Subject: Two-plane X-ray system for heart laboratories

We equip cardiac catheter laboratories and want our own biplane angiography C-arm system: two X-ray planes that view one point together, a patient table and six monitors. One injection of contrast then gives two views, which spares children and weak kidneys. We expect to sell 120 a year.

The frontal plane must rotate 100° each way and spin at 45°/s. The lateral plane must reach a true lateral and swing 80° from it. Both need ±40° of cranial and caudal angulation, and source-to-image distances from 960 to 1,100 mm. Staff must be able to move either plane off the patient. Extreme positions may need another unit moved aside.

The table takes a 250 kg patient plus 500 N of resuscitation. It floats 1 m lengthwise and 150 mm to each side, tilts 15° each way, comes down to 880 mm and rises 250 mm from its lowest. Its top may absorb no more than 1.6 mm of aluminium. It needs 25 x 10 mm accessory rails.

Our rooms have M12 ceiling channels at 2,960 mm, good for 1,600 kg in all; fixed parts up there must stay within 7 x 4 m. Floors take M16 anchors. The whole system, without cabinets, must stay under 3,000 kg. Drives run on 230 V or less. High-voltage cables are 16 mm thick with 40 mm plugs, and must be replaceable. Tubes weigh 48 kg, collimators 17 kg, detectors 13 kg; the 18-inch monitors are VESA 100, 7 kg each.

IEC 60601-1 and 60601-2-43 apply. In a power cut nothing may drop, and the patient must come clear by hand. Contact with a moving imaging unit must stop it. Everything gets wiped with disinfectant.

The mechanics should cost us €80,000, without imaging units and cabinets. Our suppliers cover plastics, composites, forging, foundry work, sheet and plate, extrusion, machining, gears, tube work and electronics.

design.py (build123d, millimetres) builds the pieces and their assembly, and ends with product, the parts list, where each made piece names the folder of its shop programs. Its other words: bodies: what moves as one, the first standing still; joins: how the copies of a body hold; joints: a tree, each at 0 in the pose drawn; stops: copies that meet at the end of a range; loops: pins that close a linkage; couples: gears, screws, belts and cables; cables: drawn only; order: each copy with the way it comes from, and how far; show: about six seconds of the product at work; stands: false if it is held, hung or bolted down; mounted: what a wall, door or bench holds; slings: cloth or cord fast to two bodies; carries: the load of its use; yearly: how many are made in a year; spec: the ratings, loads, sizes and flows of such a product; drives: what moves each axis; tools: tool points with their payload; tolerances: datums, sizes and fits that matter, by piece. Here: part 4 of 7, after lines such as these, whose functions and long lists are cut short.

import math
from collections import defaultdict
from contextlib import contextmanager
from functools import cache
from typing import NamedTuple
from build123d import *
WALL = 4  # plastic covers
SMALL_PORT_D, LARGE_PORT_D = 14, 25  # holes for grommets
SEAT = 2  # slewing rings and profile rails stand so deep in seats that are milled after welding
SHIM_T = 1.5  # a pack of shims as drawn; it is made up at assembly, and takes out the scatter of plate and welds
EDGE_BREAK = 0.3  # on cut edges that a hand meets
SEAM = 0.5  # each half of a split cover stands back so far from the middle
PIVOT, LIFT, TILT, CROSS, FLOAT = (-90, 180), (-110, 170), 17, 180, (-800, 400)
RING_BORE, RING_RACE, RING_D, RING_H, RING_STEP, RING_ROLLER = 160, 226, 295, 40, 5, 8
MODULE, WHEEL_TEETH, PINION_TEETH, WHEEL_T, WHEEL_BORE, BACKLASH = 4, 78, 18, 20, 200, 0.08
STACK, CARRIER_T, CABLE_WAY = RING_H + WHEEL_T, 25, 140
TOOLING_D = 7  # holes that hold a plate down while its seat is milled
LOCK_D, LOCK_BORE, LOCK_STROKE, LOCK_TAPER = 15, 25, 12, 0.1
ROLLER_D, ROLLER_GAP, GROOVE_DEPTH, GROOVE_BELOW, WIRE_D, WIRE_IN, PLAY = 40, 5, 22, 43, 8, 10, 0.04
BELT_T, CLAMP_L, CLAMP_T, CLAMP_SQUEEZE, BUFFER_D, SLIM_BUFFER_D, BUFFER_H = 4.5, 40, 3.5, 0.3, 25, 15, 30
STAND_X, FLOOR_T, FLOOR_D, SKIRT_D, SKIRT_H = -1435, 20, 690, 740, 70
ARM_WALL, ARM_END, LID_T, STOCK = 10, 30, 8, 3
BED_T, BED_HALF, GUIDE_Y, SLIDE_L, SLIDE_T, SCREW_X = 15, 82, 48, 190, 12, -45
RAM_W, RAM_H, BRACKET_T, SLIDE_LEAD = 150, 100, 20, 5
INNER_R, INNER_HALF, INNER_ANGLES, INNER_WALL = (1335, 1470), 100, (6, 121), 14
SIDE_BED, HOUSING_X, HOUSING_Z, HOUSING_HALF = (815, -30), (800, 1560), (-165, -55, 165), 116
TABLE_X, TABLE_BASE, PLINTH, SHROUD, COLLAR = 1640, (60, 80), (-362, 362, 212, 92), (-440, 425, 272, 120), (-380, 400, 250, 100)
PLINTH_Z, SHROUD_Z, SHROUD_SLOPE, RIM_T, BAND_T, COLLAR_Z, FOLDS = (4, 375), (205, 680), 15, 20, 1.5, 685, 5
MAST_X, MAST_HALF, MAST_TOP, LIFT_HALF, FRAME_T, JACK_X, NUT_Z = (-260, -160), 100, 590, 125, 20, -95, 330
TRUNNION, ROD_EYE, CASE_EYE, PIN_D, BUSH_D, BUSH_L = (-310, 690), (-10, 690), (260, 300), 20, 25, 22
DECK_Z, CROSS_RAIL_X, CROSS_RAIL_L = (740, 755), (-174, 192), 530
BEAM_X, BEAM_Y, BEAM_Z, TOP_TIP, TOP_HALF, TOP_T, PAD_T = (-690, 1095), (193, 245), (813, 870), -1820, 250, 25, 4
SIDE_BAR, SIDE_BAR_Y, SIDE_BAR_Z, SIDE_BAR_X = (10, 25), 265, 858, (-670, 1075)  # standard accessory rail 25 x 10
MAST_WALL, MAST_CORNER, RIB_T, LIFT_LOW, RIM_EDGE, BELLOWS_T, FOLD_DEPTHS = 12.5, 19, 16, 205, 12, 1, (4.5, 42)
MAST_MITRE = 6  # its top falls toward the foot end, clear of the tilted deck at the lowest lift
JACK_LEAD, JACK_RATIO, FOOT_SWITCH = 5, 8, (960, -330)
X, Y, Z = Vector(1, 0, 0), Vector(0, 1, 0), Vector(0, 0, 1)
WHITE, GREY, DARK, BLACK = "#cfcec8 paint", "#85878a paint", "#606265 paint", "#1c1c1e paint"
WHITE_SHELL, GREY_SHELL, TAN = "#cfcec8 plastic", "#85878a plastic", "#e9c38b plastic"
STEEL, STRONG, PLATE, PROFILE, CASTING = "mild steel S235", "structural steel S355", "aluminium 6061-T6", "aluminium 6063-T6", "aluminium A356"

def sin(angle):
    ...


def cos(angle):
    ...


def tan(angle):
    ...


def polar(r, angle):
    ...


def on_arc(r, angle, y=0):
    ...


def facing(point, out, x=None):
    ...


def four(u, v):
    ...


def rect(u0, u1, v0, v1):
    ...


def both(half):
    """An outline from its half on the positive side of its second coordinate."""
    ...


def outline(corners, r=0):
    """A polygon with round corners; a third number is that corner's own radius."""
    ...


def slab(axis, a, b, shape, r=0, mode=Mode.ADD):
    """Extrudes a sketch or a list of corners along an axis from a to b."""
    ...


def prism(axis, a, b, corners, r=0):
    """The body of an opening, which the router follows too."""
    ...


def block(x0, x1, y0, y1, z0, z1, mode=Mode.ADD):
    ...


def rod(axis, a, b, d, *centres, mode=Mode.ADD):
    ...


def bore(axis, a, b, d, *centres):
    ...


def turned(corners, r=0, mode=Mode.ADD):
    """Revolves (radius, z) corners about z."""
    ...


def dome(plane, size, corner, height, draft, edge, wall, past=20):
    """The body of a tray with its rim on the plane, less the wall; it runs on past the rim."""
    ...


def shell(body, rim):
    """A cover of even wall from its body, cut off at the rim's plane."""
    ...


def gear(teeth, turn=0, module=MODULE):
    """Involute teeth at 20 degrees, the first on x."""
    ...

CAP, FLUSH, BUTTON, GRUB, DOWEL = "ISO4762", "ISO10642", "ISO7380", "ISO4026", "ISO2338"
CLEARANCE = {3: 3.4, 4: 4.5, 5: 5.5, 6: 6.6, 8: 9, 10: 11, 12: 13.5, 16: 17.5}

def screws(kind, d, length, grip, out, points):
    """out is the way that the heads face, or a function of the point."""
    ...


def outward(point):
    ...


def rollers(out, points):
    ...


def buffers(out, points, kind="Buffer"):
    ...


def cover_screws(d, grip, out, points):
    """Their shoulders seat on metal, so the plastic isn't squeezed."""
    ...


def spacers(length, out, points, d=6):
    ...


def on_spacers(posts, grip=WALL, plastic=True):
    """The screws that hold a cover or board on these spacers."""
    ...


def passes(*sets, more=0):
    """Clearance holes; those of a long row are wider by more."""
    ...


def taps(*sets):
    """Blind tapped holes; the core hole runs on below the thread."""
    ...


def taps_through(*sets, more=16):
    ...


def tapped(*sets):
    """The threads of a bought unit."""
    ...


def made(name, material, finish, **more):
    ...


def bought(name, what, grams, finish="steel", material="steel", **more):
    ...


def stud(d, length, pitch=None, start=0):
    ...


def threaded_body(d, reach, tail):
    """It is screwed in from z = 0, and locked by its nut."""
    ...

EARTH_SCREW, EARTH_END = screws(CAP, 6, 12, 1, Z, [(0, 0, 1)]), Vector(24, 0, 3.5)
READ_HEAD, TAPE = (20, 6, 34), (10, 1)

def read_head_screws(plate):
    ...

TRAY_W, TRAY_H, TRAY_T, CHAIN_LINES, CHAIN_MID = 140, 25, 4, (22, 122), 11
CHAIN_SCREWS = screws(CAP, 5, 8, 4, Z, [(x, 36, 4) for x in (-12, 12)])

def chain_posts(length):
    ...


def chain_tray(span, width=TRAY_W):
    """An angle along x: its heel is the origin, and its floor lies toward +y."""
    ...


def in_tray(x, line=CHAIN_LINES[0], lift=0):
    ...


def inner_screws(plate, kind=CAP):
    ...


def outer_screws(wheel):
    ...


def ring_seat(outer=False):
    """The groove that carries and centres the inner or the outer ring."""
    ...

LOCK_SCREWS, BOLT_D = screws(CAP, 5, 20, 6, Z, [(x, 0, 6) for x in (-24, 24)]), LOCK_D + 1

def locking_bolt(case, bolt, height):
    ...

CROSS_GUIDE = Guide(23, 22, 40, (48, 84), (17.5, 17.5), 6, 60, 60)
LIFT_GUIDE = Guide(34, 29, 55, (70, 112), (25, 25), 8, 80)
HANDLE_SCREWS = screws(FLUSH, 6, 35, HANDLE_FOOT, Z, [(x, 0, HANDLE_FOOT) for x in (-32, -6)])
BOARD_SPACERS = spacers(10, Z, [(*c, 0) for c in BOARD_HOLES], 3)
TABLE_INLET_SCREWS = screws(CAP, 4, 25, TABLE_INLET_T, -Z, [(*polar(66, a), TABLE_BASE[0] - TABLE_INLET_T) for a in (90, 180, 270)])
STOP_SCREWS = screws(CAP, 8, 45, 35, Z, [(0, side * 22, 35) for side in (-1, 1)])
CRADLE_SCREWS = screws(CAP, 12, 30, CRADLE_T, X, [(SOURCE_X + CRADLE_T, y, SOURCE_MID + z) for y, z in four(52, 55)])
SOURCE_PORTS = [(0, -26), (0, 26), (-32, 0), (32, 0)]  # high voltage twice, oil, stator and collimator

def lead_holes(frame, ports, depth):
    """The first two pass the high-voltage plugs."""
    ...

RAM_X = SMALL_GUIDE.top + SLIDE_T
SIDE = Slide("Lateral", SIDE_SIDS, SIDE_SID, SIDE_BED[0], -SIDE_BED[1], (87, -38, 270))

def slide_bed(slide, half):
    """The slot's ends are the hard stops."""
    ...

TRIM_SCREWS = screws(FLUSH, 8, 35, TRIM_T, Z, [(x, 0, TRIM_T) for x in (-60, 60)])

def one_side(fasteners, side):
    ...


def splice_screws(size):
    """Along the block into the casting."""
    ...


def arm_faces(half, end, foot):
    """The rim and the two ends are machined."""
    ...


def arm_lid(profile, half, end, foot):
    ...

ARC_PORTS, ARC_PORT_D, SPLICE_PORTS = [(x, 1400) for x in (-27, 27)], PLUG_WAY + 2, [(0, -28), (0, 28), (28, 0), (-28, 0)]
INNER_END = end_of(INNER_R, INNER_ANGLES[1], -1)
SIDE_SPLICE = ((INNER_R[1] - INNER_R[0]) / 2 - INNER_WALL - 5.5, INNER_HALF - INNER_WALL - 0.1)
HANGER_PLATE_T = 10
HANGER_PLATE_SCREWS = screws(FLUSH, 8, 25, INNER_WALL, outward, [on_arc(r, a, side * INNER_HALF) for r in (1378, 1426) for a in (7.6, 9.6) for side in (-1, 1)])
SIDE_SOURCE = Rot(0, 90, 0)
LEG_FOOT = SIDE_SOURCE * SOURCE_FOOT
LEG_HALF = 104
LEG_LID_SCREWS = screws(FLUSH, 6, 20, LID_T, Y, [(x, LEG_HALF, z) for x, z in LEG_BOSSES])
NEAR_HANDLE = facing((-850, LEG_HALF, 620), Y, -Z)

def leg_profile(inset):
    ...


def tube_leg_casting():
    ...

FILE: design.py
@made("Tube leg", CASTING, WHITE)
def make_tube_leg():
    with BuildPart() as p:
        add(tube_leg_casting())
        arm_faces(LEG_HALF, INNER_END, LEG_FOOT)
        taps(splice_screws(SIDE_SPLICE).on(INNER_END), CRADLE_SCREWS.on(SIDE_SOURCE), LEG_LID_SCREWS)
        lead_holes(INNER_END, SPLICE_PORTS, ARM_END + 6)
        lead_holes(LEG_FOOT, SOURCE_PORTS, ARM_END + 6)
    return p.part


@made("Tube leg lid", PLATE, WHITE)
def make_tube_leg_lid():
    with BuildPart() as p:
        arm_lid(leg_profile, LEG_HALF, INNER_END, LEG_FOOT)
        passes(LEG_LID_SCREWS)
        taps_through(HANDLE_SCREWS.on(NEAR_HANDLE))
    return p.part


# ---------------------------------------------------------------- lateral detector housing

SIDE_SLIDE = facing((SIDE_BED[0], 0, SIDE_BED[1]), X, Z)
HANGER_PLATE_Y = INNER_HALF - INNER_WALL - 0.1 - HANGER_PLATE_T / 2
SIDE_BED_HALF = HOUSING_HALF - WALL - 1
SIDE_BED_SCREWS = screws(CAP, 5, 25, BED_T, -Z, [(x, side * HANGER_PLATE_Y, SIDE_BED[1] - BED_T) for x in (1130, 1165, 1410) for side in (-1, 1)])
SIDE_TRIMS = [facing((1290, side * 76, SIDE_BED[1] - BED_T), -Z, X) for side in (-1, 1)]
HOUSING_SCREWS = cover_screws(5, WALL, lambda p: outward(p) * cos(2) + Z * sin(2),
                              [(x, side * (HOUSING_HALF - 17.5 * tan(2)), HOUSING_Z[1] + 17.5) for x in (900, 1370) for side in (-1, 1)])
TRAY_SPACERS = spacers(SIDE_BED[1] - BED_T - HOUSING_Z[0] - WALL, -Z, [(x, y, SIDE_BED[1] - BED_T) for x in (880, 1150) for y in (-66, 66)])
ARC_WINDOW = prism("z", 120, HOUSING_Z[2] + 1, rect(1318, 1468, -INNER_HALF - 1.5, INNER_HALF + 1.5), 12)
RAM_WINDOWS = [prism("z", HOUSING_Z[1] - 1, z, rect(HOUSING_X[0] - 30, HOUSING_X[0] + 56, -half, half), 10.5)  # stepped
               for z, half in ((HOUSING_Z[1] + 54, RAM_W / 2 + 20), (SIDE_BED[1] + RAM_X + RAM_H + 4, RAM_W / 2 + 4))]
NOSE_SEAM, NOSE_STEP = 80, 0.6
HOUSING_UP, HOUSING_DOWN = Plane((sum(HOUSING_X) / 2, 0, HOUSING_Z[1]), X, Z), Plane((sum(HOUSING_X) / 2, 0, HOUSING_Z[1] - 1), X, -Z)


@made("Hanger plate", PLATE, "aluminium")
def make_hanger_plate():
    with BuildPart() as p:
        slab("y", -HANGER_PLATE_T / 2, HANGER_PLATE_T / 2, [(1110, SIDE_BED[1], 0), (1425, SIDE_BED[1], 0), (1440, 120), (1424, 262), (1336, 246), (1351, 110, 20), (1110, 10)], 6)
        taps_through(one_side(HANGER_PLATE_SCREWS, 1).on(Pos(0, -HANGER_PLATE_Y, 0)))
        taps(one_side(SIDE_BED_SCREWS, 1).on(Pos(0, -HANGER_PLATE_Y, 0)))
    return p.part


@made("Lateral bed", PLATE, "aluminium")
def make_lateral_bed():
    back = SIDE_SLIDE.inverse()
    with BuildPart() as p:
        slide_bed(SIDE, SIDE_BED_HALF)
        chamfer(p.edges().filter_by(Axis.X).group_by(Axis.Z)[0], 25)
        passes(SIDE_BED_SCREWS.on(back))
        taps(HOUSING_SCREWS.on(back))
        taps_through(TRAY_SPACERS.on(back), TRIM_SCREWS.on(*SIDE_TRIMS).on(back))
    return p.part


@cache
def housing_body(wall):
    """The seam round its nose is a step, which runs out on the crown."""
    body = lambda grow: dome(HOUSING_UP, (HOUSING_X[1] - HOUSING_X[0] + 2 * grow, 2 * (HOUSING_HALF + grow)), 44 + grow, HOUSING_Z[2] - HOUSING_Z[1] - grow / 3, 2, 32, wall)
    with BuildPart() as p:
        add(body(NOSE_STEP))
        split(bisect_by=Plane((HOUSING_X[0] + NOSE_SEAM - wall / 2, 0, HOUSING_Z[1]), z_dir=-X * cos(3) - Z * sin(3)))
        add(body(0))
    return p.part


@cache
def housing_tray_body(wall):
    return dome(HOUSING_DOWN, (HOUSING_X[1] - HOUSING_X[0], 2 * HOUSING_HALF), 44, HOUSING_Z[1] - 1 - HOUSING_Z[0], 3, 28, wall)


@made("Detector housing", "ABS V0", WHITE_SHELL)
def make_detector_housing():
    with BuildPart() as p:
        shell(housing_body, HOUSING_UP)
        add([ARC_WINDOW, *RAM_WINDOWS], mode=Mode.SUBTRACT)
        passes(HOUSING_SCREWS)
    return p.part


@made("Detector tray", "ABS V0", GREY_SHELL)
def make_detector_tray():
    with BuildPart() as p:
        shell(housing_tray_body, HOUSING_DOWN)
        passes(on_spacers(TRAY_SPACERS))
    return p.part


# ---------------------------------------------------------------- table pedestal

def plan(size, grow=0):
    x0, x1, half, r = size
    return outline(rect(x0 - grow, x1 + grow, -half - grow, half + grow), r + grow)


def shroud_level(x):
    return SHROUD_Z[1] - (x - SHROUD[0]) * tan(SHROUD_SLOPE)


TABLE_RING = facing((0, 0, TABLE_BASE[0]), -Z, X)
STOP_R, LOCK_ANGLE, LOCK_PITCH, ANCHOR_R = 178, 112, 22.5, 180
STOP_GAP = 2 * math.degrees(math.asin(BUFFER_D / 2 / STOP_R))
FLOOR_STOP = buffers(Z, [(STOP_R, 0, FLOOR_T)], "Stop pin")
PIVOT_STOPS = buffers(-Z, [(*polar(STOP_R, -angle + way * STOP_GAP), TABLE_BASE[0]) for angle, way in zip(PIVOT, (1, -1))], "Stop pin")
LOCK_AT = Pos(*polar(STOP_R, LOCK_ANGLE), TABLE_BASE[1])
TABLE_ANCHORS = screws(FLUSH, 16, 140, FLOOR_T, Z, [(*polar(ANCHOR_R, LOCK_ANGLE + LOCK_PITCH * (2 * k + 0.5)), FLOOR_T) for k in range(8)])  # M16 floor anchors, flush, outside the ring
PIVOT_HEAD = facing((*polar(RING_D / 2 + TAPE[1] + 1 + READ_HEAD[1], 30), TABLE_BASE[0]), -Z, Vector(polar(1, 120)))
PLINTH_SCREWS = screws(BUTTON, 5, 12, BAND_T, lambda p: Y if p.Y == PLINTH[2] else X * p.X,
                       [(x, y, sum(TABLE_BASE) / 2) for x, y in ((PLINTH[0], 40), (-230, PLINTH[2]), (230, PLINTH[2]), (PLINTH[1], 40))])
HALVES = [Rot(0, 0, turn) for turn in (0, 180)]
MAST_RAILS, MAST_RAIL_L = [facing((MAST_X[0] + SEAT, y, TABLE_BASE[1]), Z, -X) for y in (-62, 62)], MAST_TOP - TABLE_BASE[1]
LIFT_BLOCKS = [at * Pos(0, 0, 58 - LIFT[0] + (LIFT_GUIDE.block[1] + 1) * k) for at in MAST_RAILS for k in (0, 1)]
BACK_X = MAST_X[0] - LIFT_GUIDE.top + 2 * SEAT
MAST_SEATS = [prism("x", MAST_X[0], MAST_X[0] + SEAT, rect(y, y + math.copysign(50, y), TABLE_BASE[1] - 25, MAST_TOP + 25)) for y in [at.position.Y - math.copysign(LIFT_GUIDE.width / 2, at.position.Y) for at in MAST_RAILS]]
BACK_SEAT = prism("x", BACK_X - SEAT, BACK_X, rect(-102, 102, LIFT_LOW - 25, 430), 10.5)
LIFT_BLOCK_SCREWS = LIFT_GUIDE.block_screws(CARRIER_T - SEAT).on(*LIFT_BLOCKS)
JACK_SCREWS = screws(CAP, 10, 30, 14, Z, [(JACK_X + x, y, TABLE_BASE[1] + 14) for x, y in four(20, 79)])
JACK_NUT_SCREWS = screws(CAP, 6, 30, 12, -Z, [(JACK_X + x, y, NUT_Z - 12) for x, y in four(20, 20)])
TIE_Z = TABLE_BASE[1] + BUFFER_H - LIFT[0]
LOWER_BUFFER = buffers(Z, [(270, 70, TABLE_BASE[1])])
UPPER_BUFFER = buffers(Z, [(MAST_X[1] + 22, 48, NUT_Z + FRAME_T)])
LIFT_STOP = facing((MAST_X[1], 48, NUT_Z + FRAME_T + LIFT[1] + BUFFER_H + 10), X, -Z)
SHROUD_SPACERS = spacers(SHROUD[2] - BAND_T - LIFT_HALF - FRAME_T, outward, [(x, side * (LIFT_HALF + FRAME_T), z) for x, z in ((-250, 560), (-40, 505)) for side in (-1, 1)])
SHROUD_SCREWS = on_spacers(SHROUD_SPACERS, BAND_T, plastic=False)
TABLE_BOARD, TABLE_EARTH, PLINTH_PORT = Pos(140, -82, TABLE_BASE[1]), Pos(240, 20, TABLE_BASE[1]) * Rot(0, 0, 180), (105, TABLE_BASE[1] + 9)
GUIDE_25, GUIDE_35 = "profile rail guide size 25, 36 kN static", "profile rail guide size 35, 69 kN static"
bought("Large guide rail", GUIDE_35, 3200)
bought("Lift block", GUIDE_35, 1450, threads=LIFT_GUIDE.block_screws(CARRIER_T - SEAT).threads())
JACK_FORCE, TILT_FORCE = 12000, 35000
JACK = f"ball screw jack 25 x {JACK_LEAD}, {JACK_FORCE // 1000} kN, with safety nut, {JACK_RATIO}:1 bevel gear, 750 W 230 V servo with spring brake and absolute encoder, and limit switch"
locking_bolt("Pivot lock", "Lock bolt", TABLE_BASE[1])


@made("Table floor plate", STEEL, DARK)
def make_table_floor_plate():
    with BuildPart() as p:
        rod("z", 0, FLOOR_T, 410)
        bore("z", 0, FLOOR_T, CABLE_WAY)
        bore("z", 0, FLOOR_T, LOCK_D, *[polar(STOP_R, LOCK_ANGLE + PIVOT[0] + LOCK_PITCH * k) for k in range(round((PIVOT[1] - PIVOT[0]) / LOCK_PITCH) + 1)])
        add(TABLE_RING * ring_seat(outer=True), mode=Mode.SUBTRACT)
        bore("z", 0, FLOOR_T, TOOLING_D, *four(60, 60))
        passes(TABLE_ANCHORS)
        taps_through(outer_screws(0).on(TABLE_RING), FLOOR_STOP)
    return p.part


@bought("Pivot tape", f"self-adhesive coded magnetic tape {TAPE[0]} x {TAPE[1]}, closed to a ring of {RING_D}", 50, "black plastic", "rubber")
def make_pivot_tape():
    with BuildPart() as p:
        turned(rect(RING_D / 2, RING_D / 2 + TAPE[1], FLOOR_T + 8, FLOOR_T + 8 + TAPE[0]))
    return p.part


@made("Table base", STRONG, DARK)
def make_table_base():
    with BuildPart() as p:
        slab("z", *TABLE_BASE, plan(PLINTH, -BAND_T))
        bore("z", *TABLE_BASE, 100, (15, 0))
        bore("z", *TABLE_BASE, LOCK_BORE, polar(STOP_R, LOCK_ANGLE))
        bore("z", *TABLE_BASE, 30, polar(ANCHOR_R, 60), polar(ANCHOR_R, 240))  # a key reaches each anchor as the table is turned
        bore("z", *TABLE_BASE, 7, tuple(PIVOT_HEAD.position)[:2])
        add(TABLE_RING * ring_seat(), mode=Mode.SUBTRACT)
        passes(inner_screws(FRAME_T, FLUSH).on(TABLE_RING), read_head_screws(FRAME_T).on(PIVOT_HEAD))
        taps_through(PIVOT_STOPS, JACK_SCREWS, LOWER_BUFFER, LOCK_SCREWS.on(LOCK_AT))
        taps(PLINTH_SCREWS.on(*HALVES), BOARD_SPACERS.on(TABLE_BOARD), EARTH_SCREW.on(TABLE_EARTH), TABLE_INLET_SCREWS)
    return p.part


@made("Mast", STRONG, DARK)
def make_mast():
    with BuildPart() as p:
        slab("z", TABLE_BASE[1], MAST_TOP, rect(*MAST_X, -MAST_HALF, MAST_HALF), MAST_CORNER)
        slab("z", TABLE_BASE[1], MAST_TOP, rect(MAST_X[0] + MAST_WALL, MAST_X[1] - MAST_WALL, MAST_WALL - MAST_HALF, MAST_HALF - MAST_WALL), MAST_CORNER - MAST_WALL, Mode.SUBTRACT)
        split(bisect_by=Plane((MAST_X[0], 0, MAST_TOP), z_dir=on_arc(1, 90 - MAST_MITRE)), keep=Keep.BOTTOM)
        add(MAST_SEATS, mode=Mode.SUBTRACT)
        bore("x", *MAST_X, TOOLING_D, *[(y, z) for y in (-28, 28) for z in (TABLE_BASE[1] + 60, MAST_TOP - 90)])
        taps_through(LIFT_GUIDE.rail_screws(MAST_RAIL_L).on(*MAST_RAILS), STOP_SCREWS.on(LIFT_STOP), more=8)
    return p.part


@made("Mast rib", STRONG, DARK)
def make_mast_rib():
    """It leads the patient's moment, 6.5 kN m at most, from the mast over the ring."""
    x, z = MAST_X[0] + MAST_CORNER + 6, TABLE_BASE[1]
    with BuildPart() as p:
        slab("y", MAST_HALF, MAST_HALF + RIB_T, [(x, z, 0), (80, z, 0), (80, z + 18), (MAST_X[1], z + 125), (x, z + 125)], 8)
    return p.part


@made("Plinth", "steel DC01", DARK)
def make_plinth():
    """One of two halves. With the table raised they come off sideways, and bare the jack, the lock and the board."""
    with BuildPart() as p:
        slab("z", *PLINTH_Z, plan(PLINTH))
        slab("z", *PLINTH_Z, plan(PLINTH, -BAND_T), mode=Mode.SUBTRACT)
        split(bisect_by=Plane((0, SEAM, 0), z_dir=Y))
        passes(PLINTH_SCREWS)
        bore("x", PLINTH[1] - 5, PLINTH[1] + 1, SMALL_PORT_D, PLINTH_PORT)
    return p.part


@bought("Lift jack", JACK, 9500, BLACK)
def make_lift_jack():
    z = TABLE_BASE[1]
    with BuildPart() as p:
        slab("z", z, z + 14, rect(JACK_X - 50, JACK_X + 50, -88, 88), 8)
        slab("z", z + 14, z + 100, rect(JACK_X - 48, JACK_X + 48, -48, 48), 12)
        slab("x", JACK_X + 40, JACK_X + 230, rect(-38, 38, z + 18, z + 94), 10)
        rod("x", JACK_X + 230, JACK_X + 262, 62, (0, z + 56))
        bore("z", z + 50, z + 100, 25.06, (JACK_X, 0))
        passes(JACK_SCREWS)
    return p.part


@bought("Lift screw", JACK, 1600)
def make_lift_screw():
    with BuildPart() as p:
        rod("z", TABLE_BASE[1] + 50.1, NUT_Z + LIFT[1] + 50, 25, (JACK_X, 0))
    return p.part


@bought("Lift nut", JACK, 700)
def make_lift_nut():
    with BuildPart() as p:
        rod("z", NUT_Z - 12, NUT_Z, 72, (JACK_X, 0))
        rod("z", NUT_Z, NUT_Z + 45, 39.6, (JACK_X, 0))
        bore("z", 0, 600, 25.06, (JACK_X, 0))
        passes(JACK_NUT_SCREWS)
    return p.part


@made("Lift back", STRONG, DARK)
def make_lift_back():
    with BuildPart() as p:
        block(BACK_X - CARRIER_T, BACK_X, -LIFT_HALF, LIFT_HALF, LIFT_LOW, 630)
        slab("x", BACK_X - CARRIER_T, BACK_X, rect(-60, 60, 450, 570), 30, Mode.SUBTRACT)
        add(BACK_SEAT, mode=Mode.SUBTRACT)
        bore("x", BACK_X - CARRIER_T, BACK_X, TOOLING_D, *[(y, z) for y in (-85, 85) for z in (455, 605)])
        passes(LIFT_BLOCK_SCREWS)
    return p.part


LEVEL_CAM_R, LEVEL_LOBE, LEVEL_REACH, LEVEL_TAIL, LEVEL_BRACKET_T = 120, 8, 27, 25, 12
LEVEL_PLUNGER = screws("Level plunger", 12, LEVEL_REACH, 0, X, [(TRUNNION[0] + LEVEL_CAM_R + LEVEL_REACH + PLAY, LIFT_HALF + FRAME_T / 2, TRUNNION[1])])


def eye(centre, y0, y1, r):
    rod("y", y0, y1, 2 * r, centre)


@made("Lift side", STEEL, DARK)
def make_lift_side():
    x, z = TRUNNION
    with BuildPart() as p:
        slab("y", LIFT_HALF, LIFT_HALF + FRAME_T, [(x - 35, LIFT_LOW, 4), (320, LIFT_LOW), (320, 262), (215, 262), (20, 530), (x + 60, 640), (x + 35, z, 0), (x - 35, z, 0)], 20)
        eye(TRUNNION, LIFT_HALF, LIFT_HALF + FRAME_T, 35)
        lobe = x + LEVEL_CAM_R - LEVEL_LOBE  # the cam of the level plunger
        slab("y", LIFT_HALF, LIFT_HALF + FRAME_T, [(x, z + LEVEL_LOBE), (lobe, z + LEVEL_LOBE), (lobe, z - LEVEL_LOBE), (x + 60, z - 60), (x, z - 60)])
        eye((lobe, z), LIFT_HALF, LIFT_HALF + FRAME_T, LEVEL_LOBE)
        bore("y", 0, 200, BUSH_D, TRUNNION)
        slab("y", LIFT_HALF, LIFT_HALF + FRAME_T, [(-10, 270), (130, 270), (-10, 440)], 25, Mode.SUBTRACT)
        taps_through(one_side(SHROUD_SPACERS, 1))
    return p.part


@made("Nut plate", STEEL, DARK)
def make_nut_plate():
    with BuildPart() as p:
        block(MAST_X[1] + 6, JACK_X + 50, -LIFT_HALF, LIFT_HALF, NUT_Z, NUT_Z + FRAME_T)
        bore("z", NUT_Z, NUT_Z + FRAME_T, 40, (JACK_X, 0))
        taps_through(JACK_NUT_SCREWS, UPPER_BUFFER)
    return p.part


@made("Lift tie", STRONG, DARK)
def make_lift_tie():
    with BuildPart() as p:
        block(CASE_EYE[0] - 55, CASE_EYE[0] + 55, -LIFT_HALF, LIFT_HALF, TIE_Z, TIE_Z + FRAME_T)
    return p.part


def lug(height):
    with BuildPart() as p:
        slab("y", -FRAME_T / 2, FRAME_T / 2, [(-45, -height), (45, -height), polar(28, 15), polar(28, 165)])
        eye((0, 0), -FRAME_T / 2, FRAME_T / 2, 28)
        bore("y", -20, 20, BUSH_D)
    return p.part


@made("Lower lug", STEEL, DARK)
def make_lower_lug():
    return lug(CASE_EYE[1] - TIE_Z - FRAME_T)


@made("Upper lug", STEEL, DARK)
def make_upper_lug():
    return lug(DECK_Z[0] - ROD_EYE[1])


CHEEK_GAP, END_PLAY = 1.3, 0.2  # the shims under the trunnions' heads set their washers to the bushes; the welded cheeks stand clear
PIN_SHANK = PIN_D - 0.05  # e7: it runs in a bush whose bore closes as it is pressed in
PIN_GRIP = SHIM_T + FRAME_T + CHEEK_GAP + BUSH_L + END_PLAY
PIN_SCREW = screws(CAP, 8, 20, 4, -Z, [(0, 0, -PIN_GRIP - 4)])


@bought("Pivot bush", "solid bronze bush 20 x 25 x 22 with graphite plugs, 100 MPa", 32, "bronze", "phosphor bronze")
def make_pivot_bush():
    with BuildPart() as p:
        turned(rect(PIN_D / 2 + 0.015, BUSH_D / 2 + 0.024, -BUSH_L / 2, BUSH_L / 2))
    return p.part


@made("Pivot pin", "alloy steel 42CrMo4", "blackened steel")  # the bar is sold hardened and tempered
def make_pivot_pin():
    r = PIN_SHANK / 2
    with BuildPart() as p:
        turned([(0, 5), (14.5, 5), (15, 4.5), (15, 0), (r, 0), (r, 1 - PIN_GRIP), (r - 1, -PIN_GRIP), (0, -PIN_GRIP)])
        taps(PIN_SCREW)
    return p.part


@made("Pin washer", STEEL, "zinc steel")
def make_pin_washer():
    with BuildPart() as p:
        rod("z", -PIN_GRIP - 4, -PIN_GRIP, 30)
        passes(PIN_SCREW)
    return p.part


TILT_ACTUATOR = f"ball screw linear actuator {TILT_FORCE // 1000} kN, 16 mm/s, with safety nut and a second spring brake on its screw, 750 W 230 V servo with spring brake and absolute encoder"
ACTUATOR_WAY = Vector(ROD_EYE[0] - CASE_EYE[0], 0, ROD_EYE[1] - CASE_EYE[1])
ACTUATOR_L = ACTUATOR_WAY.length
ACTUATOR_AT = facing((CASE_EYE[0], 0, CASE_EYE[1]), ACTUATOR_WAY, Y.cross(ACTUATOR_WAY))


def stroke(tilt):
    arm = ROD_EYE[0] - TRUNNION[0]
    return math.dist((TRUNNION[0] + arm * cos(tilt), TRUNNION[1] - arm * sin(tilt)), CASE_EYE) - ACTUATOR_L


def tilt_lever(tilt):
    arm = Vector(polar(ROD_EYE[0] - TRUNNION[0], -tilt))
    return abs(arm.cross((Vector(TRUNNION) + arm - Vector(CASE_EYE)).normalized()).Z)


def fork(z, way):
    slab("y", -PIN_GRIP / 2, PIN_GRIP / 2, rect(-26, 26, z, z + way * 62))
    eye((0, z), -PIN_GRIP / 2, PIN_GRIP / 2, 26)
    block(-40, 40, -BUSH_L / 2 - 0.1, BUSH_L / 2 + 0.1, z - way * 30, z + way * 50, Mode.SUBTRACT)
    bore("y", -30, 30, PIN_D, (0, z))


@bought("Tilt actuator", TILT_ACTUATOR, 11000, BLACK)
def make_tilt_actuator():
    with BuildPart() as p:
        fork(0, 1)
        slab("z", 58, 105, rect(-36, 36, -36, 112), 20)
        rod("z", 105, 335, 68)
        rod("z", 105, 150, 82)  # brake on the screw
        slab("z", 105, 290, rect(-34, 34, 42, 110), 9)
        bore("z", 200 + stroke(TILT) - 3, 228 + stroke(-TILT) + 3, 50)
        bore("z", 200, 335, 35.06)
    return p.part


@bought("Tilt rod", TILT_ACTUATOR, 2400)
def make_tilt_rod():
    with BuildPart() as p:
        fork(ACTUATOR_L, -1)
        rod("z", 200, ACTUATOR_L - 55, 35)
        rod("z", 200, 228, 49.9)
    return p.part


# ---------------------------------------------------------------- shroud, bellows and collars

SLOPE_AT = Pos(0, 0, shroud_level(0)) * Rot(0, SHROUD_SLOPE, 0)
RIM_OPENING = (-372, 378, 226, 100)


@made("Shroud", "steel DC01", WHITE)
def make_shroud():
    """Unscrewed and let go from the bellows, it slides down over the plinth."""
    with BuildPart() as p:
        slab("z", *SHROUD_Z, plan(SHROUD))
        slab("z", *SHROUD_Z, plan(SHROUD, -BAND_T), mode=Mode.SUBTRACT)
        split(bisect_by=Plane(SLOPE_AT).offset(-RIM_T), keep=Keep.BOTTOM)
        chamfer(p.edges().group_by(Axis.Z)[0], EDGE_BREAK)
        passes(SHROUD_SCREWS)
    return p.part


def on_slope(size, depth=0):
    """A plan outline, as it lies in the slope at that depth."""
    return (*[(x + depth * sin(SHROUD_SLOPE)) / cos(SHROUD_SLOPE) for x in size[:2]], *size[2:])


@made("Shroud rim", "ABS V0", WHITE_SHELL)
def make_shroud_rim():
    with BuildPart() as p:
        slab("z", -RIM_T, 0, plan(on_slope(SHROUD, RIM_T), 1.5))
        fillet(p.edges().group_by(Axis.Z)[-1], RIM_EDGE)
        slab("z", -RIM_T, 0, plan(on_slope(RIM_OPENING, RIM_T / 2), 3), mode=Mode.SUBTRACT)
    return p.part


@cache
def bellows_body(wall):
    """The folds fan out from the head end, and deepen toward the foot."""
    x0, x1, half, r = COLLAR
    sections = []
    for k in range(2 * FOLDS + 1):
        share = k / (2 * FOLDS)
        slope = math.degrees(math.atan(tan(SHROUD_SLOPE) * (1 - share)))
        head, foot = (wall + depth * (k % 2) for depth in FOLD_DEPTHS)
        corners = both([((x0 + head) / cos(slope), half - head), ((x1 - foot) / cos(slope), half - foot)])
        sections.append(Pos(0, 0, shroud_level(0) * (1 - share) + COLLAR_Z * share) * Rot(0, slope, 0) * outline(corners, r - wall).face())
    with BuildPart() as p:
        loft(sections, ruled=True)
    return p.part


@bought("Bellows", "pleated bellows of PU-coated fabric, 780 x 500, 5 folds", 700, "#c9c6bb fabric", "fabric")
def make_bellows():
    with BuildPart() as p:
        add(bellows_body(0))
        add(bellows_body(BELLOWS_T), mode=Mode.SUBTRACT)
    return p.part


CROSS_RAILS = [facing((x, -CROSS_RAIL_L / 2, DECK_Z[1] - SEAT), Y, Z) for x in CROSS_RAIL_X]
CROSS_BLOCKS = [at * Pos(0, 0, (CROSS_RAIL_L + side * (CROSS_GUIDE.block[1] + 1)) / 2) for at in CROSS_RAILS for side in (-1, 1)]
CROSS_RAIL_SCREWS, CROSS_STOP_X, CROSS_BRAKE_X, DECK_WINDOW_X = CROSS_GUIDE.rail_screws(CROSS_RAIL_L), -118, (-95, 45), (-134, 135)
CROSS_TAPE_X = CROSS_RAIL_X[1] + 34  # beyond the rail, 175 from the brake's magnet
CROSS_WAYS = [(CROSS_RAIL_X[0] - 25, CROSS_RAIL_X[0] + 25), (CROSS_RAIL_X[1] - 25, CROSS_TAPE_X + 10)]
COLLAR_SCREWS = cover_screws(5, WALL, Z, [(x, y, DECK_Z[1] + WALL) for x in (-270, 290) for y in (-170, 170)])
COLLAR_RIM, COLLAR_STEP, COLLAR_BLEND = Plane(((COLLAR[0] + COLLAR[1]) / 2, 0, COLLAR_Z), X, Z), 1.5, 14
COLLAR_WINDOWS = [prism("z", DECK_Z[1] - 4, DECK_Z[1] + 5, corners, 8) for corners in (rect(*DECK_WINDOW_X, -210, 210), *[rect(*way, -262, 262) for way in CROSS_WAYS])]
CHEEK_OUT = LIFT_HALF + (FRAME_T + BUSH_L) / 2 + CHEEK_GAP
CARRIAGE_Z = DECK_Z[1] + CROSS_GUIDE.top - 2 * SEAT
SEAT_RELIEF = 0.4  # each rail is pushed against its seat's shoulder at the head end; the other wall stands clear
DECK_SEATS = [prism("z", DECK_Z[1] - SEAT, DECK_Z[1], rect(x - CROSS_GUIDE.width / 2, x + CROSS_GUIDE.width / 2 + SEAT_RELIEF, -CROSS_RAIL_L / 2, CROSS_RAIL_L / 2)) for x in CROSS_RAIL_X]

STOP_GROOVE = prism("z", DECK_Z[1] - 9, DECK_Z[1], rect(CROSS_STOP_X - 14, CROSS_STOP_X + 14, -CROSS - BUFFER_D / 2, CROSS + BUFFER_D / 2), 10.5)  # its ends stop the cross float
GLAND_X, GLAND_D = 88, 40
GLAND_WAYS = {"float": (9, (-8, 0)), "bus": (8, (3, -7)), "earth": (4, (3, 8)), "brake": (4, (11, 2)), "head": (4, (-5, 11)), "hold": (6, (-7, -11)), "level": (5, (12, -7))}


@made("Tilt deck", STRONG, DARK)
def make_tilt_deck():
    """It is shut but for the gland, and the collar is set on it with sealant: nothing drips into the pedestal."""
    with BuildPart() as p:
        slab("z", *DECK_Z, plan((-352, 372, 224, 100)))
        bore("z", *DECK_Z, GLAND_D, (GLAND_X, 0))
        add([*DECK_SEATS, STOP_GROOVE], mode=Mode.SUBTRACT)
        taps_through(CROSS_RAIL_SCREWS.on(*CROSS_RAILS), COLLAR_SCREWS)
    return p.part


@bought("Deck gland", f"split rubber grommet for a {GLAND_D} hole, sealing seven cables", 25, "black rubber", "rubber")
def make_deck_gland():
    r, panel = GLAND_D / 2, DECK_Z[1] - DECK_Z[0]
    with BuildPart() as p:
        turned([(0, 5), (r + 4, 5, 2), (r + 4, 0), (r, 0), (r, -panel), (r + 1.2, -panel), (r - 0.5, -panel - 3), (0, -panel - 3)])
        for d, at in GLAND_WAYS.values():
            bore("z", -panel - 3, 5, d, at)
    return p.part


@bought("Cross tape", f"self-adhesive coded magnetic tape {TAPE[0]} x {TAPE[1]}", 22, "black plastic", "rubber")
def make_cross_tape():
    with BuildPart() as p:
        block(CROSS_TAPE_X - TAPE[0] / 2, CROSS_TAPE_X + TAPE[0] / 2, -CROSS - READ_HEAD[0], CROSS + READ_HEAD[0], DECK_Z[1], DECK_Z[1] + TAPE[1])
    return p.part


@made("Tilt cheek", STEEL, DARK)
def make_tilt_cheek():
    x, z = TRUNNION
    with BuildPart() as p:
        slab("y", CHEEK_OUT, CHEEK_OUT + FRAME_T, [(x - 35, DECK_Z[0], 0), (x - 35, z - 45, 30), (ROD_EYE[0] + 45, z - 45), (280, DECK_Z[0] - 20), (280, DECK_Z[0], 0)], 10)
        bore("y", 0, 200, PIN_D, TRUNNION)
        bore("y", 0, 200, 34, ROD_EYE)
    return p.part


@made("Plunger bracket", STEEL, DARK)
def make_plunger_bracket():
    x, y, z = LEVEL_PLUNGER.places[0].position
    with BuildPart() as p:
        slab("x", x - LEVEL_BRACKET_T, x, [(y - 14, z - 14, 8), (CHEEK_OUT, z - 14), (CHEEK_OUT, DECK_Z[0]), (y - 24, DECK_Z[0])])
        taps_through(LEVEL_PLUNGER, more=0)
    return p.part


@bought("Level plunger", "roller plunger M12, 3 mm stroke, with lock nut and Bowden cable", 40, threads=[stud(12, LEVEL_REACH - 8)])
def make_level_plunger():
    """Within 2 degrees of level the cam presses it in, as drawn, and its cable lifts the float's holding brake."""
    with BuildPart() as p:
        threaded_body(12, LEVEL_REACH - 8, LEVEL_TAIL)
        turned([(0, -LEVEL_REACH), (4, -LEVEL_REACH, 3.8), (4, 0), (0, 0)])
    return p.part


@cache
def collar_body(wall):
    """A skirt stands proud round each end; the seams are steps."""
    body = lambda grow: dome(COLLAR_RIM, (COLLAR[1] - COLLAR[0] + 2 * grow, 2 * (COLLAR[2] + grow)), COLLAR[3] + grow, DECK_Z[1] + WALL - COLLAR_Z, 2, 16, COLLAR_BLEND)
    with BuildPart() as p:
        for x, end, rise in ((-180, COLLAR[0] - 20, 26), (200, COLLAR[1] + 20, 0)):
            way, top = math.copysign(1, end), COLLAR_Z + 18
            slab("y", -COLLAR[2] - 20, COLLAR[2] + 20, [(x - 3 * way, COLLAR_Z - 30), (x, top), (end, top + rise), (end, COLLAR_Z - 30)])
        add(body(COLLAR_STEP), mode=Mode.INTERSECT)
        add(body(0))
        offset(amount=COLLAR_BLEND - wall)
    return p.part


@made("Tilt collar", "ABS V0", WHITE_SHELL)
def make_tilt_collar():
    with BuildPart() as p:
        shell(collar_body, COLLAR_RIM)
        add(COLLAR_WINDOWS, mode=Mode.SUBTRACT)
        passes(COLLAR_SCREWS)
    return p.part


bought("Cross rail", GUIDE_25, 1600)


# ---------------------------------------------------------------- floating top

CARRIAGE_T, BAR_Y, BEAM_MID = 15, BEAM_Y[0] - ROLLER_GAP - SHIM_T, sum(BEAM_Z) / 2  # shims under the rollers set the top's side play
BAR_X = (BEAM_X[0] + FLOAT[1] + BUFFER_H, BEAM_X[1] + FLOAT[0] - BUFFER_H)
TRACK_WALL, BEAM_SCREW_Y = 8, BEAM_Y[1] - 11
ROLLER_SET = (BEAM_Z[1] - BEAM_Z[0] - ROLLER_D) / 2 - TRACK_WALL - PLAY  # the eccentrics set the rollers against the upper and the lower flange in turn
FLOAT_ROLLERS = rollers(outward, [(x, side * (BAR_Y + SHIM_T), BEAM_MID + way * ROLLER_SET) for x, way in ((BAR_X[0] + 25, 1), (BAR_X[0] + 70, -1), (BAR_X[1] - 70, 1), (BAR_X[1] - 25, -1)) for side in (-1, 1)])
CROSS_BLOCK_SCREWS = CROSS_GUIDE.block_screws(CARRIAGE_T - SEAT).on(*CROSS_BLOCKS)
BLOCK_SEATS = [prism("z", CARRIAGE_Z, CARRIAGE_Z + SEAT, rect(x - 26, x + 26, -96, 96), 10.5) for x in CROSS_RAIL_X]
CROSS_HEAD = facing((CROSS_TAPE_X, 0, CARRIAGE_Z), -Z, Y)
FLOAT_TRAY, FLOAT_TRAY_X, FLOAT_LINES, DRIVER_POST = Pos(0, 25 - BAR_Y, BEAM_Z[0]), (BEAM_X[0] + 2, BEAM_X[1] - 2), (29, 89), 15
FLOAT_CHAIN, FLOAT_DRIVER = in_tray(260, FLOAT_LINES[0]), Pos(40, FLOAT_TRAY.position.Y + FLOAT_LINES[1], CARRIAGE_Z + CARRIAGE_T + DRIVER_POST)
TRAY_POSTS = spacers(BEAM_Z[1] - BEAM_Z[0] - TRAY_T, -Z, [(x, FLOAT_TRAY.position.Y + 10, BEAM_Z[1]) for x in (-640, -450, 450, 750, 1050)], 5)
TRAY_POST_SCREWS = screws(FLUSH, 5, 14, TRAY_T, Z, [(0, 0, BEAM_Z[1] - BEAM_Z[0])]).on(*TRAY_POSTS.places)
CROSS_BRAKE_SCREWS = screws(FLUSH, 8, 25, CARRIAGE_T, Z, [(x + way * 30, 0, CARRIAGE_Z + CARRIAGE_T) for x, way in zip(CROSS_BRAKE_X, (1, -1))])
CROSS_STOP, CARRIAGE_PORT = buffers(-Z, [(CROSS_STOP_X, 0, CARRIAGE_Z)], "Long stop pin"), (140, -36)
bought("Cross block", GUIDE_25, 520, threads=CROSS_GUIDE.block_screws(CARRIAGE_T - SEAT).threads())
APRON_RIM, APRON_Z = Plane((-8, 0, BEAM_Z[0] - 2), X, -Z), DECK_Z[1] + WALL + 4
APRON_SPACERS = spacers(CARRIAGE_Z - APRON_Z - WALL, -Z, [(x, y, CARRIAGE_Z) for x in (-245, 250) for y in (-130, 130)])
APRON_WINDOWS = [prism("z", APRON_Z - 1, z, corners, 8) for z, corners in ((APRON_Z + 6, rect(*DECK_WINDOW_X, -110, 110)), (APRON_Z + 6, rect(GLAND_X - 20, GLAND_X + 20, -CROSS - 20, CROSS + 20)), *[(CARRIAGE_Z + 2, rect(x0 - 2, x1 + 2, -262, 262)) for x0, x1 in CROSS_WAYS])]
FINGER_GAP = 25  # stays between the top's ties and the apron, whose rim is cut down where they pass
APRON_ENDS = [prism("z", BEAM_Z[0] - FINGER_GAP - 1, BEAM_Z[0], rect(x, x + way * 200, -270, 270)) for x, way in zip(BAR_X, (-1, 1))]
RACK_MODULE, FLOAT_TEETH, RACK_W, RACK_H, FLOAT_RATIO = 2, 16, 20, 16, 50  # the rack's height is that of its pitch line; the rollers' eccentrics set the mesh at assembly
FLOAT_PINION_D, RACK_PITCH = RACK_MODULE * FLOAT_TEETH, math.pi * RACK_MODULE
FLOAT_AXIS, FLOAT_FRAME, FLOAT_MOTOR_Y, FLOAT_MOTOR_L = (-130, BEAM_Z[1] - RACK_H - FLOAT_PINION_D / 2), 60, 118, 245
RACK_ENDS, HOLD_TEETH = (-68, 186), 55  # in teeth from the driving pinion
RACK_X, HOLD_X = [FLOAT_AXIS[0] + k * RACK_PITCH for k in RACK_ENDS], FLOAT_AXIS[0] + HOLD_TEETH * RACK_PITCH
RACK_SCREWS = screws(FLUSH, 6, 35, TOP_T, Z, [(sum(RACK_X) / 2 + 125 * k, 0, BEAM_Z[1] + TOP_T) for k in range(-6, 7)])
FLOAT_MOTOR_SCREWS = screws(CAP, 6, 20, 8, Z, [(FLOAT_AXIS[0] + x, FLOAT_MOTOR_Y + y, CARRIAGE_Z + CARRIAGE_T + 8) for x in (45, 125) for y in (-39, 39)])
HOLD_SCREWS = screws(CAP, 6, 20, 8, Z, [(HOLD_X + x, y, CARRIAGE_Z + CARRIAGE_T + 8) for x in (-38, 38) for y in (104, 148)])
OUTPUT_PINION = f"hardened output pinion, module {RACK_MODULE}, {FLOAT_TEETH} teeth"
FLOAT_DRIVE = f"right-angle servo gearmotor 200 W 48 V, bevel planetary {FLOAT_RATIO}:1, with brake, encoder and a spring-applied tooth clutch with cable release; {OUTPUT_PINION}"
FLOAT_HOLD = f"planetary gearbox 10:1 with a 24 V 4 N m spring friction brake with cable release, and a multiturn absolute encoder; {OUTPUT_PINION}"
TIE_T = 12
TOP_TIE_SCREWS = screws(CAP, 8, 35, TIE_T, X, [(TIE_T, side * BEAM_SCREW_Y, BEAM_MID + z) for z in (-15, 15) for side in (-1, 1)])
TOP_TIES = [Pos(BEAM_X[1], 0, 0), Pos(BEAM_X[0], 0, 0) * Rot(0, 0, 180)]
TIE_PORT, TOP_EARTH = (-115, BEAM_MID), facing((0, -50, BEAM_MID), -X, -Y)
RELEASE_KNOB = screws("Release knob", 12, TIE_T, 0, X, [(TIE_T, 40, BEAM_MID)])
TOP_BUFFERS = buffers(-X, [(0, side * (BAR_Y - FRAME_T / 2), BEAM_MID) for side in (-1, 1)])
BEAM_CENTRE = sum(BEAM_X) / 2
TOP_GRIP, TOP_ROOM, TOP_POCKET_D = 16, 1, 16  # the heads lie sunk in the top's inserts, whose holes are of the coarse series
TOP_SCREWS = screws(CAP, 8, 35, TOP_GRIP, Z, [(BEAM_CENTRE + 270 * k, side * BEAM_SCREW_Y, BEAM_Z[1] + TOP_GRIP) for k in range(-3, 4) for side in (-1, 1)])
BAR_POSTS = [BEAM_CENTRE + 340 * (k - 2.5) for k in range(6)]
BAR_SCREWS = screws(FLUSH, 8, 40, SIDE_BAR_Y + SIDE_BAR[0] - BEAM_Y[1], outward, [(x, side * (SIDE_BAR_Y + SIDE_BAR[0]), SIDE_BAR_Z) for x in BAR_POSTS for side in (-1, 1)])


@made("Cross carriage", STRONG, DARK)
def make_cross_carriage():
    with BuildPart() as p:
        slab("z", CARRIAGE_Z, CARRIAGE_Z + CARRIAGE_T, rect(BAR_X[0] - 4, BAR_X[1] + 4, -BAR_Y - 4, BAR_Y + 4), 6)
        bore("z", CARRIAGE_Z, CARRIAGE_Z + CARRIAGE_T, 46, CARRIAGE_PORT)
        add(BLOCK_SEATS, mode=Mode.SUBTRACT)
        passes(CROSS_BLOCK_SCREWS, CROSS_BRAKE_SCREWS, read_head_screws(CARRIAGE_T).on(CROSS_HEAD))
        taps_through(FLOAT_MOTOR_SCREWS, HOLD_SCREWS, APRON_SPACERS, CROSS_STOP, chain_posts(DRIVER_POST).on(FLOAT_DRIVER), more=10)
    return p.part


@bought("Cross brake", "electromagnetic holding brake 24 V 15 W, 3,500 N pull, with floating pole shoe, free without current", 1800, threads=CROSS_BRAKE_SCREWS.threads())
def make_cross_brake():
    """It grips a bare strip of the deck with 700 N. The cross float is always level, so it may go free in a power cut."""
    with BuildPart() as p:
        slab("z", DECK_Z[1] + PLAY, CARRIAGE_Z, rect(*CROSS_BRAKE_X, -24, 24), 4)
        tapped(CROSS_BRAKE_SCREWS)
    return p.part


@made("Roller bar", STEEL, DARK)
def make_roller_bar():
    with BuildPart() as p:
        block(*BAR_X, BAR_Y - FRAME_T, BAR_Y, CARRIAGE_Z + CARRIAGE_T, BEAM_Z[1] - 4)
        taps_through(one_side(FLOAT_ROLLERS, 1))
    return p.part


@cache
def apron_body(wall):
    return dome(APRON_RIM, (820, 496), 110, BEAM_Z[0] - 2 - APRON_Z, 24, 10, wall, past=12)


@made("Cross apron", "ABS V0", WHITE_SHELL)
def make_cross_apron():
    with BuildPart() as p:
        shell(apron_body, APRON_RIM)
        add([*APRON_WINDOWS, *APRON_ENDS], mode=Mode.SUBTRACT)
        passes(on_spacers(APRON_SPACERS))
    return p.part


@bought("Float gearmotor", FLOAT_DRIVE, 6900, BLACK)
def make_float_gearmotor():
    (x, z), y, half, floor = FLOAT_AXIS, FLOAT_MOTOR_Y, FLOAT_FRAME / 2, CARRIAGE_Z + CARRIAGE_T
    with BuildPart() as p:
        rod("y", 16, y - half, FLOAT_FRAME, FLOAT_AXIS)  # clutch
        slab("x", x - half, x + half + FLOAT_MOTOR_L - 30, rect(y - half, y + half, z - half, z + half), 6)  # bevel head, planetary stages, stator and brake
        rod("x", x, x + half + FLOAT_MOTOR_L, FLOAT_FRAME - 8, (y, z))  # encoder
        slab("z", floor, floor + 8, rect(x + 35, x + 135, y - 46, y + 46), 6)
        bore("y", 16, 40, 14.06, FLOAT_AXIS)
        passes(FLOAT_MOTOR_SCREWS)
    return p.part


@bought("Float brake", FLOAT_HOLD, 2600, BLACK)
def make_float_brake():
    """Its pinion never leaves the rack, so its encoder knows the top's place however it was moved. It holds 2.5 kN, against 1 kN of patient and top at full tilt.
    Only the running drive's current or the level plunger lifts it."""
    z, half, floor = FLOAT_AXIS[1], FLOAT_FRAME / 2, CARRIAGE_Z + CARRIAGE_T
    with BuildPart() as p:
        slab("y", 16, 134, rect(HOLD_X - half, HOLD_X + half, z - half, z + half), 6)  # planetary stage and brake
        rod("y", 134, 162, FLOAT_FRAME - 8, (HOLD_X, z))  # encoder
        slab("z", floor, floor + 8, rect(HOLD_X - 46, HOLD_X + 46, 94, 158), 6)
        bore("y", 16, 40, 14.06, (HOLD_X, z))
        passes(HOLD_SCREWS)
    return p.part


def output_pinion(x):
    with BuildPart() as p:
        slab("y", -RACK_W / 2, RACK_W / 2, Pos(x, FLOAT_AXIS[1]) * gear(FLOAT_TEETH, 90, RACK_MODULE))
        rod("y", 0, 39.9, 14, (x, FLOAT_AXIS[1]))
    return p.part


@bought("Float pinion", FLOAT_DRIVE, 200)
def make_float_pinion():
    return output_pinion(FLOAT_AXIS[0])


@bought("Brake pinion", FLOAT_HOLD, 200)
def make_brake_pinion():
    return output_pinion(HOLD_X)


@bought("Float rack", f"hardened and ground rack, module {RACK_MODULE}, {RACK_W} wide, {RACK_ENDS[1] - RACK_ENDS[0]} teeth, tapped from its back", 3900, threads=RACK_SCREWS.threads())
def make_float_rack():
    line, root, tip = BEAM_Z[1] - RACK_H, 1.25 * RACK_MODULE, -RACK_MODULE
    half = lambda rise: RACK_PITCH / 4 - BACKLASH / 2 + rise * tan(20)
    tooth = [(-half(root), root), (-half(tip), tip), (half(tip), tip), (half(root), root)]
    teeth = [(FLOAT_AXIS[0] + (k + 0.5) * RACK_PITCH + x, line + rise) for k in range(*RACK_ENDS) for x, rise in tooth]
    with BuildPart() as p:
        slab("y", -RACK_W / 2, RACK_W / 2, [(RACK_X[0], BEAM_Z[1]), (RACK_X[0], line + root), *teeth, (RACK_X[1], line + root), (RACK_X[1], BEAM_Z[1])])
        tapped(RACK_SCREWS)
    return p.part


GUARD_X = (690, 850, 1010)
TRACK_AT = facing((0, BEAM_Y[0] + GROOVE_DEPTH + TRACK_WALL, BEAM_MID), -Y, X)


@made("Top track", "alloy steel 42CrMo4", "#77797c paint")  # the drawn channel is sold hardened and tempered
def make_top_track():
    """Its rollers carry up to 8 kN each."""
    half, depth = (BEAM_Z[1] - BEAM_Z[0]) / 2, TRACK_WALL + GROOVE_DEPTH
    with BuildPart() as p:
        block(*BEAM_X, -half, half, 0, depth)
        block(*BEAM_X, TRACK_WALL - half, half - TRACK_WALL, TRACK_WALL, depth, Mode.SUBTRACT)
    return p.part


@made("Top beam", STRONG, "#77797c paint")
def make_top_beam():
    with BuildPart() as p:
        block(*BEAM_X, TRACK_AT.position.Y, BEAM_Y[1], *BEAM_Z)
        taps(one_side(TOP_TIE_SCREWS.on(*TOP_TIES), 1), one_side(TOP_SCREWS, 1), one_side(BAR_SCREWS, 1))
    return p.part


@made("Top tie", PLATE, "#77797c paint")
def make_top_tie():
    with BuildPart() as p:
        slab("x", 0, TIE_T, rect(-BEAM_Y[1], BEAM_Y[1], *BEAM_Z), 4)
        passes(TOP_TIE_SCREWS)
        bore("x", 0, TIE_T, LARGE_PORT_D, TIE_PORT)
        taps_through(TOP_BUFFERS, EARTH_SCREW.on(TOP_EARTH), RELEASE_KNOB)
    return p.part


@bought("Release knob", "pull knob M12 with spring return and Bowden cable", 60, "#c0281e plastic", threads=[stud(12, TIE_T)])
def make_release_knob():
    """It opens the float's clutch, so that the patient can be drawn out without power. A tilted top stays in its holding brake."""
    with BuildPart() as p:
        threaded_body(12, TIE_T, 12)
        turned([(0, 12), (13, 12, 3), (13, 22, 4), (0, 22)])
    return p.part


@made("Float tray", PROFILE, "aluminium")
def make_float_tray():
    with BuildPart() as p:
        chain_tray(FLOAT_TRAY_X, FLOAT_LINES[1] + 13)
        passes(TRAY_POST_SCREWS.on(FLOAT_TRAY.inverse()))
        taps_through(CHAIN_SCREWS.on(FLOAT_CHAIN))
    return p.part


def top_outline():
    return outline(both([(TOP_TIP, 130, 90), (TOP_TIP + 330, 150, 300), (TOP_TIP + 480, TOP_HALF, 200), (BEAM_X[1] + TIE_T, TOP_HALF, 20)]))


# The top comes finished from a maker of radiolucent tops. Its skins give EI = 34 kN m2: 250 kg and 500 N of resuscitation lower the tip by 12 mm
@bought("Table top", "carbon-fibre X-ray table top 2927 x 500 x 25: 2 mm skins on a foam core, bonded inserts, 1.4 mm Al equivalent, 250 kg", 13000, "black plastic", "carbon fibre", threads=TRAY_POSTS.threads())
def make_table_top():
    with BuildPart() as p:
        slab("z", BEAM_Z[1], BEAM_Z[1] + TOP_T, top_outline())
        passes(RACK_SCREWS)
        passes(TOP_SCREWS, more=TOP_ROOM)
        bore("z", BEAM_Z[1] + TOP_GRIP, BEAM_Z[1] + TOP_T, TOP_POCKET_D, *[(at.position.X, at.position.Y) for at in TOP_SCREWS.places])
        tapped(TRAY_POSTS)
    return p.part


@made("Top pad", "foam", "#dadad6 plastic")
def make_top_pad():
    with BuildPart() as p:
        slab("z", BEAM_Z[1] + TOP_T, BEAM_Z[1] + TOP_T + PAD_T, top_outline())
    return p.part


@made("Accessory rail", "stainless steel 304", "stainless steel")
def make_accessory_rail():
    with BuildPart() as p:
        block(2 * BEAM_CENTRE - SIDE_BAR_X[1], SIDE_BAR_X[1], SIDE_BAR_Y, SIDE_BAR_Y + SIDE_BAR[0], SIDE_BAR_Z - SIDE_BAR[1] / 2, SIDE_BAR_Z + SIDE_BAR[1] / 2)
        passes(one_side(BAR_SCREWS, 1))
    return p.part


@made("Rail standoff", "stainless steel 304", "stainless steel")
def make_rail_standoff():
    with BuildPart() as p:
        turned(rect(CLEARANCE[8] / 2, 8, -BAR_SCREWS.grip, -SIDE_BAR[0]))
    return p.part


# ---------------------------------------------------------------- table-side controls: they hook over the near accessory rail, at whose middle they are drawn

CLAW_SCREW = screws(GRUB, 8, 10, 0, -Z, [(0, 0, -SIDE_BAR[1] / 2 - 10)])


def on_side_bar(x):
    return Pos(x, -SIDE_BAR_Y - SIDE_BAR[0] / 2, SIDE_BAR_Z)


def claw(half):
    """Fits the standard rail of 25 x 10, and leaves room for its standoffs."""
    block(-half, half, -14, 11, -24, 20)
    block(-half - 1, half + 1, -5.1, 5.1, -12.7, 12.5, Mode.SUBTRACT)
    block(-half - 1, half + 1, 0, 12, -9, 9, Mode.SUBTRACT)
    taps_through(CLAW_SCREW._replace(places=(CLAW_SCREW.places[0] * Pos(0, 0, 2),)), more=3)


def control_module(length, sticks):
    with BuildPart() as p:
        claw(30)
        slab("x", -length / 2, length / 2, [(-13, -22), (-13, 52), (-125, 36), (-125, -22)], 9)
        for x in (-length / 2 + 6, length / 2 - 6):
            slab("x", x - 9, x + 9, [(-12, -27), (-12, 57), (-131, 41), (-131, -27)], 13)
        for x in sticks:
            with Locations((x, -62, 40)):
                Cone(13, 7, 20, align=(Align.CENTER, Align.CENTER, Align.MIN))
            with Locations((x, -62, 66)):
                Sphere(11)
        with Locations((0, -102, 39)), GridLocations(30, 1, int(length / 30) - 2, 1):
            Cylinder(8, 8)
    return p.part


STOP_BUTTON = screws("Stop button", 16, 12, 0, Z + Y * -0.143, [(-118, -62, 45.1)])
STOP_LEAD = (STOP_BUTTON.places[0] * Pos(0, 0, -STOP_BUTTON.length)).position


@bought("Geometry module", "table-side control module 24 V with hold-to-run joysticks and float release", 2200, WHITE_SHELL, "ABS", threads=CLAW_SCREW.threads(0) + STOP_BUTTON.threads(1))
def make_geometry_module():
    with BuildPart() as p:
        add(control_module(320, (-50, 10, 70, 120)))
        taps_through(STOP_BUTTON, more=1)
        bore("z", -30, STOP_LEAD.Z, 7, (STOP_LEAD.X, STOP_LEAD.Y))
    return p.part


@bought("Stop button", "emergency stop button, two channels, 24 V 3 A", 45, "#c0281e plastic", "PA6", threads=[stud(16, 12)])
def make_stop_button():
    with BuildPart() as p:
        turned([(0, -12), (8, -12), (8, 0), (12, 0), (12, 14), (19, 14), (19, 26, 8), (0, 26)])
    return p.part


@bought("Imaging module", "table-side imaging module 24 V with shutter joysticks", 1500, WHITE_SHELL, "ABS", threads=CLAW_SCREW.threads(0))
def make_imaging_module():
    return control_module(205, (-45, 45))


SCREEN_AT = Pos(-32, 62, 272) * Rot(0, 0, -8) * Rot(-12, 0, 0)
TOUCH = "touch screen module 10 inch, 24 V 25 W, on its swivel post and rail clamp"


@bought("Touch module", TOUCH, 3200, WHITE_SHELL, "ABS", threads=CLAW_SCREW.threads(0))
def make_touch_module():
    with BuildPart() as case:
        slab("y", -22, 22, four(136, 102), 16)
        fillet(case.edges().group_by(Axis.Y)[0], 5)
        block(-118, 104, -23, -20, -82, 84, Mode.SUBTRACT)
        rod("y", -24, -20, 9, *[(120, z) for z in (-45, -20, 5, 30)])
    with BuildPart() as p:
        claw(16)
        with BuildLine() as post:
            ThreePointArc((0, -2, 18), (-4, 14, 110), (-26, 66, 215))
        with BuildSketch(Plane(post.line @ 0, z_dir=post.line % 0)):
            Circle(12)
        sweep()
        block(-17, 17, -5.1, 5.1, -12.7, 12.5, Mode.SUBTRACT)
        with Locations(SCREEN_AT):
            add(case.part)
    return p.part


@bought("Touch glass", TOUCH, 200, "#d9b47c plastic", "glass")
def make_touch_glass():
    with BuildPart() as p:
        block(-116.5, 102.5, -21.5, -20, -80.5, 82.5)
    return p.part


GUARD_ROD = (-26, -58)


@made("Cable guard arm", PLATE, DARK)
def make_cable_guard_arm():
    with BuildPart() as p:
        slab("x", -6, 6, [(-14, 20), (11, 20), (11, 9, 0), (5.3, 9, 0), (5.3, 13, 0), (-5.3, 13, 0), (-5.3, -12.5, 0), (5.3, -12.5, 0), (5.3, -9, 0), (11, -9, 0),
                          (11, -24), (-12, -24), (-12, -72, 8), (-40, -72, 12), (-40, -30), (-14, -10)], 3)
        bore("x", -6, 6, 12.2, GUARD_ROD)
        taps_through(GUARD_SCREW, more=1)
    return p.part


GUARD_SCREW = screws(GRUB, 6, 8, 0, Z, [(0, 0, 20.5)])


@made("Cable guard rod", "stainless steel 304", "stainless steel")
def make_cable_guard_rod():
    with BuildPart() as p:
        rod("x", GUARD_X[0] - 20, GUARD_X[-1] + 40, 12, GUARD_ROD)
    return p.part


# ---------------------------------------------------------------- foot switch

HOOD_X, HOOD, SOLE_T, ARCH_Y = 150, (84, 55, 56), 5, (20, 40)
PEDALS = [Pos(side * HOOD_X + x, 0, 0) for side in (-1, 1) for x in (-49, 0, 49)]
PEDAL_SCREWS = screws(FLUSH, 4, 12, SOLE_T, -Z, [(0, y, 0) for y in (-40, 30)])
HOOD_SCREWS = screws(FLUSH, 4, 16, SOLE_T, -Z, [(*c, 0) for c in four(HOOD[0] - 4, 38)])
ARCH_SCREWS = screws(FLUSH, 5, 14, 4, -Z, [(x, sum(ARCH_Y) / 2, SOLE_T + HOOD[2] - 4) for x in (-25, 25)])
HOODS = [Pos(side * HOOD_X, 0, 0) for side in (-1, 1)]


@made("Foot switch sole", PLATE, DARK)
def make_foot_switch_sole():
    with BuildPart() as p:
        slab("z", 0, SOLE_T, [(-236, -105), (-64, -105), (-64, 10), (64, 10), (64, -105), (236, -105), (236, 58), (-236, 58)], 10)
        passes(PEDAL_SCREWS.on(*PEDALS), HOOD_SCREWS.on(*HOODS))
    return p.part
